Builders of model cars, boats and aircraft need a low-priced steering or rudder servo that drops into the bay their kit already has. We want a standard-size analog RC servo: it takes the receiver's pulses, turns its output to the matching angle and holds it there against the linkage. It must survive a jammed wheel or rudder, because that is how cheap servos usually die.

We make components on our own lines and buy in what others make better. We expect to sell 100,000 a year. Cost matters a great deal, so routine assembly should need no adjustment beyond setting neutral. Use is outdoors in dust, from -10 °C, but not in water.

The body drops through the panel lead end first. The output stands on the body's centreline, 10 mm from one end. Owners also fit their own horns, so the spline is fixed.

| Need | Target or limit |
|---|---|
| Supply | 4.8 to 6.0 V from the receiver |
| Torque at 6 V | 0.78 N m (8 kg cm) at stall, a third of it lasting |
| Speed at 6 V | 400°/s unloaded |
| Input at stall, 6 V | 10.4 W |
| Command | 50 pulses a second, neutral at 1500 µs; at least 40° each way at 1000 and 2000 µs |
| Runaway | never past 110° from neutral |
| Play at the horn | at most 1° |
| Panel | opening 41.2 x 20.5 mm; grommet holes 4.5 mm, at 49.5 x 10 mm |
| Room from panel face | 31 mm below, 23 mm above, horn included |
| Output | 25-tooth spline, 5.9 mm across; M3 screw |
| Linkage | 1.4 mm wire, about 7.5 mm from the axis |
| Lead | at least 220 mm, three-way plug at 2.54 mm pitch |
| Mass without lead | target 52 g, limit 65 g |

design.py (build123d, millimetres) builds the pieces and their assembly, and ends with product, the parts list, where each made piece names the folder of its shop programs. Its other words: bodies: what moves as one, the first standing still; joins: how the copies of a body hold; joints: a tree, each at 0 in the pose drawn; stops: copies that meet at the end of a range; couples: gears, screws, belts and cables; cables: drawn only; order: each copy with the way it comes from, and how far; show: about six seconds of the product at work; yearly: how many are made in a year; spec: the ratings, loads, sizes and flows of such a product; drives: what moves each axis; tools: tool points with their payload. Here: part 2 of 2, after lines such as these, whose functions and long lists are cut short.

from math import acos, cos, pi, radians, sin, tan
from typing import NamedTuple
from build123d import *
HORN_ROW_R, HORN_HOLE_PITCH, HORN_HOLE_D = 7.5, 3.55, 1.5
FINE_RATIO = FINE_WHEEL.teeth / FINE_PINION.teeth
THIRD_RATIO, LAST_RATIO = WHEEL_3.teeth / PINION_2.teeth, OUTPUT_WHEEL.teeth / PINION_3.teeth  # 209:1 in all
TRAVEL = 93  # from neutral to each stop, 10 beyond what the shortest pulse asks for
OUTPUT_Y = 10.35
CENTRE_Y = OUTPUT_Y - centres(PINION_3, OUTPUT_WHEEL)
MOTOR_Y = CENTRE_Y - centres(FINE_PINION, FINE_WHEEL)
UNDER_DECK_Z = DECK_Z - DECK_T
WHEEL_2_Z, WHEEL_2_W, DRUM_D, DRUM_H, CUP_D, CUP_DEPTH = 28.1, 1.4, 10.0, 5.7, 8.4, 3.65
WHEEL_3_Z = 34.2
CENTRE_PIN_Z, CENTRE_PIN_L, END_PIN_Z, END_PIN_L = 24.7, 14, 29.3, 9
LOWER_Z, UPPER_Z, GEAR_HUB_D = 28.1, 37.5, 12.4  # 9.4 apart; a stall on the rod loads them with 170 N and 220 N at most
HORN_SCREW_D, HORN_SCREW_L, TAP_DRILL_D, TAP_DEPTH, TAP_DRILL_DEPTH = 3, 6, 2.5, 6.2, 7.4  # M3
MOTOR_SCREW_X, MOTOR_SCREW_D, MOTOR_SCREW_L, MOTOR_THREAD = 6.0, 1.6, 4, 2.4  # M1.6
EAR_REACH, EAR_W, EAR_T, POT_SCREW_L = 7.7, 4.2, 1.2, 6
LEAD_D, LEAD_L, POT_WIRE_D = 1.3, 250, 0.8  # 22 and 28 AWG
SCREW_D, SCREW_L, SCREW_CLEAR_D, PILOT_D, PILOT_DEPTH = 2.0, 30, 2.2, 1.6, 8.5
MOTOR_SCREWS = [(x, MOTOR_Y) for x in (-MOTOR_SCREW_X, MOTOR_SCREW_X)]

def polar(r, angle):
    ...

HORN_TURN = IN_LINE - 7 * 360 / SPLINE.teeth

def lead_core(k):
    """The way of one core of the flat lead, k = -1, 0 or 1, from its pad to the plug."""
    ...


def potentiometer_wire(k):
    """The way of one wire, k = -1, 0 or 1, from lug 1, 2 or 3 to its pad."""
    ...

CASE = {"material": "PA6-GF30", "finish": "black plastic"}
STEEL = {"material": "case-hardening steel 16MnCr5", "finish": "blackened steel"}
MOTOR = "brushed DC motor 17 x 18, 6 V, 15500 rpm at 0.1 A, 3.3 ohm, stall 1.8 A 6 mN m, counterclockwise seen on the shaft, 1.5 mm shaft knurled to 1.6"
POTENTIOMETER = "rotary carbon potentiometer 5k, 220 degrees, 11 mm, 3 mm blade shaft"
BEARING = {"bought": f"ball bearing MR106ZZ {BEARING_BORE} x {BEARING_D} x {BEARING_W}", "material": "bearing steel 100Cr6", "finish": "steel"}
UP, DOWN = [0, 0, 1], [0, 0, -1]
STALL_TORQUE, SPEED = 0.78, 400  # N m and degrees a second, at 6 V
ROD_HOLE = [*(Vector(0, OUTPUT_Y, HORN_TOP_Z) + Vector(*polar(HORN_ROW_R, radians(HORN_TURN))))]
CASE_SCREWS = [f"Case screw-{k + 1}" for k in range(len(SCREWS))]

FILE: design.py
def thread_former(length, grams):
    return {"bought": f"thread-forming screw for plastics 2 x {length}, JIS pan head, cross recess PH0", "material": "steel", "finish": "zinc steel", "grams": grams,
            "threads": [{"male": True, "d": SCREW_D, "pitch": -0.6, "from": [0, 0, 0], "to": [0, 0, -length]}]}


def spindle(name, y, z):
    return {"name": name, "type": "hinge", "on": "case", "moves": name, "at": [0, y, z], "axis": UP}


def gear_pin(length, grams):
    return {"bought": f"straight pin 2 h6 x {length}, hardened and ground", "material": "bearing steel 100Cr6", "finish": "steel", "grams": grams}


product = {
    "name": "Standard analog RC servo, 8 kg cm, metal gears",
    "yearly": 100000,
    "pieces": {
        "Gear cover": {"folder": "gear_cover", **CASE},
        "Middle body": {"folder": "middle_body", **CASE},
        "Bottom lid": {"folder": "bottom_lid", **CASE},
        "Horn": {"folder": "horn", "material": "acetal (POM)", "finish": "black plastic"},
        "Strain relief": {"folder": "strain_relief", "material": "TPE", "finish": "black rubber"},
        "Motor pinion": {"folder": "motor_pinion", "material": "brass C360", "finish": "brass"},
        "First gear": {"folder": "first_gear", **STEEL},
        "Second gear": {"folder": "second_gear", **STEEL},
        "Third gear": {"folder": "third_gear", **STEEL},
        "Output gear": {"folder": "output_gear", **STEEL},
        "Control board": {"folder": "control_board", "material": "FR4", "finish": "green"},
        "Motor": {"bought": MOTOR, "material": "steel", "finish": "zinc steel", "grams": 11,
                  "threads": [{"male": False, "d": MOTOR_SCREW_D, "pitch": 0.35, "from": [x, 0, 0], "to": [x, 0, -MOTOR_THREAD]} for x, _ in MOTOR_SCREWS]},
        "Motor rotor": {"bought": MOTOR, "material": "steel", "finish": "steel", "grams": 5},
        "Potentiometer": {"bought": POTENTIOMETER, "material": "PBT-GF30", "finish": "black plastic", "grams": 0.9},
        "Potentiometer shaft": {"bought": POTENTIOMETER, "material": "acetal (POM)", "finish": "black plastic", "grams": 0.3},
        "Lower bearing inner ring": {**BEARING, "grams": 0.22},
        "Lower bearing outer ring": {**BEARING, "grams": 0.48},
        "Upper bearing inner ring": {**BEARING, "grams": 0.22},
        "Upper bearing outer ring": {**BEARING, "grams": 0.48},
        "Centre pin": gear_pin(CENTRE_PIN_L, 0.34),
        "End pin": gear_pin(END_PIN_L, 0.22),
        "Case screw": thread_former(SCREW_L, 0.6),
        "Potentiometer screw": thread_former(POT_SCREW_L, 0.2),
        "Motor screw": {"bought": f"ISO7045 M1.6x{MOTOR_SCREW_L} with locking patch"},
        "Horn screw": {"bought": f"ISO7045 M3x{HORN_SCREW_L} with locking patch", "finish": "blackened steel"},
        "Plug": {"bought": f"JR servo plug on its {LEAD_L} mm lead, 3 sockets at 2.54 mm, 3 A", "material": "PBT-GF30", "finish": "black plastic", "grams": 0.5},
    },
    "bodies": {
        "case": ["Middle body-1"],
        "output": ["Output gear-1", "Horn-1", "Horn screw-1", "Potentiometer shaft-1", "Lower bearing outer ring-1", "Upper bearing inner ring-1"],
        "third gear": ["Third gear-1"],
        "second gear": ["Second gear-1"],
        "first gear": ["First gear-1"],
        "rotor": ["Motor rotor-1", "Motor pinion-1"],
    },
    "joins": [
        ["Motor pinion-1", "Motor rotor-1", "press"],  # on the knurl
        ["Horn-1", "Output gear-1", "press"],  # by hand, on the spline
        # Pins and standing rings are a push fit; floors and shoulders of body and cover keep them in
        ["Centre pin-1", "Middle body-1", "press"],
        ["End pin-1", "Middle body-1", "press"],
        ["Centre pin-1", "Gear cover-1", "press"],
        ["End pin-1", "Gear cover-1", "press"],
        ["Lower bearing inner ring-1", "Middle body-1", "press"],
        ["Upper bearing outer ring-1", "Gear cover-1", "press"],
        ["Motor-1", "Control board-1", "solder"],  # at its two tags
    ],
    "joints": [
        {**spindle("output", OUTPUT_Y, UPPER_Z), "range": [-TRAVEL, TRAVEL]},
        spindle("third gear", CENTRE_Y, WHEEL_3_Z),
        spindle("second gear", MOTOR_Y, WHEEL_3_Z),
        spindle("first gear", CENTRE_Y, WHEEL_2_Z),
        spindle("rotor", MOTOR_Y, UNDER_DECK_Z),
    ],
    "stops": [{"joint": "output", "at": end, "between": ["Output gear-1", "Gear cover-1"]} for end in (-TRAVEL, TRAVEL)],
    "couples": [
        {"follows": "third gear", "drive": "output", "ratio": -LAST_RATIO, "between": ["Third gear-1", "Output gear-1"]},
        {"follows": "second gear", "drive": "third gear", "ratio": -THIRD_RATIO, "between": ["Second gear-1", "Third gear-1"]},
        {"follows": "first gear", "drive": "second gear", "ratio": -FINE_RATIO, "between": ["First gear-1", "Second gear-1"]},
        {"follows": "rotor", "drive": "first gear", "ratio": -FINE_RATIO, "between": ["Motor pinion-1", "First gear-1"]},
    ],
    # Behind bridge and lead the motor stalls at 1.7 A and 5.7 mN m, and turns the unloaded train at 14100 rpm; the gears pass 66% of its torque
    "drives": [{"joint": "output", "by": ["Motor-1", "Motor rotor-1"], "rated": STALL_TORQUE / 3, "peak": STALL_TORQUE, "speed": SPEED, "brake": False}],
    "tools": [{"on": "Horn-1", "at": ROD_HOLE, "payload_kg": 8}],
    # Supply: 4.8 to 6 V from the receiver, 6 mA idle, 0.24 A running, 1.7 A stalled; red and brown core, 22 AWG, to J1
    # Command: 45 to 75 pulses a second, of 700 to 2100 us, on the orange core, to J1 and the gates U2; without pulses the motor has no drive
    # Motor: 1.7 A from the MOSFET bridge Q1 to Q4 (5 A each), through its two tags, which are soldered into the board
    # Potentiometer: 0.7 mA from the 3.3 V regulator U1; three 28 AWG wires to RV1: red 3.3 V to lug 1, yellow from the wiper to the comparators U3, blue ground to lug 3
    "cables": [
        *[{"d": LEAD_D, "finish": f"{colour} plastic", "through": lead_core(k)} for k, colour in zip((-1, 0, 1), ("#5a3219", "#c0281e", "#e8791a"))],
        *[{"d": POT_WIRE_D, "finish": f"{colour} plastic", "through": potentiometer_wire(k)} for k, colour in zip((-1, 0, 1), ("#c0281e", "#e0c020", "#2a56b0"))],
    ],
    "order": [
        {"put": ["Middle body-1"]},
        {"put": ["Potentiometer-1", "Potentiometer shaft-1"], "from": DOWN, "travel": 35},
        {"put": ["Potentiometer screw-1"], "from": DOWN, "travel": 25},
        # The first gear slides in sideways under the bridge, and its pin follows
        {"put": ["First gear-1"], "from": [1, 0, 0], "travel": 20},
        {"put": ["Centre pin-1", "End pin-1"], "from": UP, "travel": 15},
        {"group": "motor", "steps": [{"put": ["Motor-1", "Motor rotor-1"]}, {"put": ["Motor pinion-1"], "from": UP, "travel": 5}]},
        {"put": ["@motor"], "from": DOWN, "travel": 28},
        {"put": ["Motor screw-1", "Motor screw-2"], "from": UP, "travel": 10},
        # The potentiometer comes with its wires, which are soldered while the board is still outside
        {"put": ["Control board-1"], "from": DOWN, "travel": 20},
        {"put": ["Strain relief-1"], "from": DOWN, "travel": 8},
        {"put": ["Plug-1"], "from": UP, "travel": 5},
        {"put": ["Lower bearing inner ring-1", "Lower bearing outer ring-1"], "from": UP, "travel": 8},
        {"put": ["Second gear-1"], "from": UP, "travel": 12},
        {"put": ["Output gear-1"], "from": UP, "travel": 12},
        {"put": ["Third gear-1"], "from": UP, "travel": 18},
        {"group": "cover", "steps": [{"put": ["Gear cover-1"]}, {"put": ["Upper bearing inner ring-1", "Upper bearing outer ring-1"], "from": DOWN, "travel": 16}]},
        {"put": ["@cover"], "from": UP, "travel": 22},
        # Neutral is set with the trimmer, at 1500 us, before the lid goes on
        {"put": ["Bottom lid-1"], "from": DOWN, "travel": 8},
        {"put": CASE_SCREWS, "from": DOWN, "travel": 33},
        {"put": ["Horn-1"], "from": UP, "travel": 6},
        {"put": ["Horn screw-1"], "from": UP, "travel": 10},
    ],
    "show": [{"move": {"output": angle}, "seconds": seconds} for angle, seconds in ((53, 1.0), (-82, 1.8), (-45, 0.6), (0, 0.6), (45, 0.6), (-45, 0.8), (0, 0.6))],
    "spec": {
        "grams": 52,
        "volts": 6,
        "watts": 10.4,  # stalled
        "loads": [{"joint": "output", "newton_metres": STALL_TORQUE},
                  {"on": "Horn-1", "at": ROD_HOLE, "newtons": 1000 * STALL_TORQUE / HORN_ROW_R, "way": [*polar(1, radians(HORN_TURN + 90)), 0]}],
    },
}
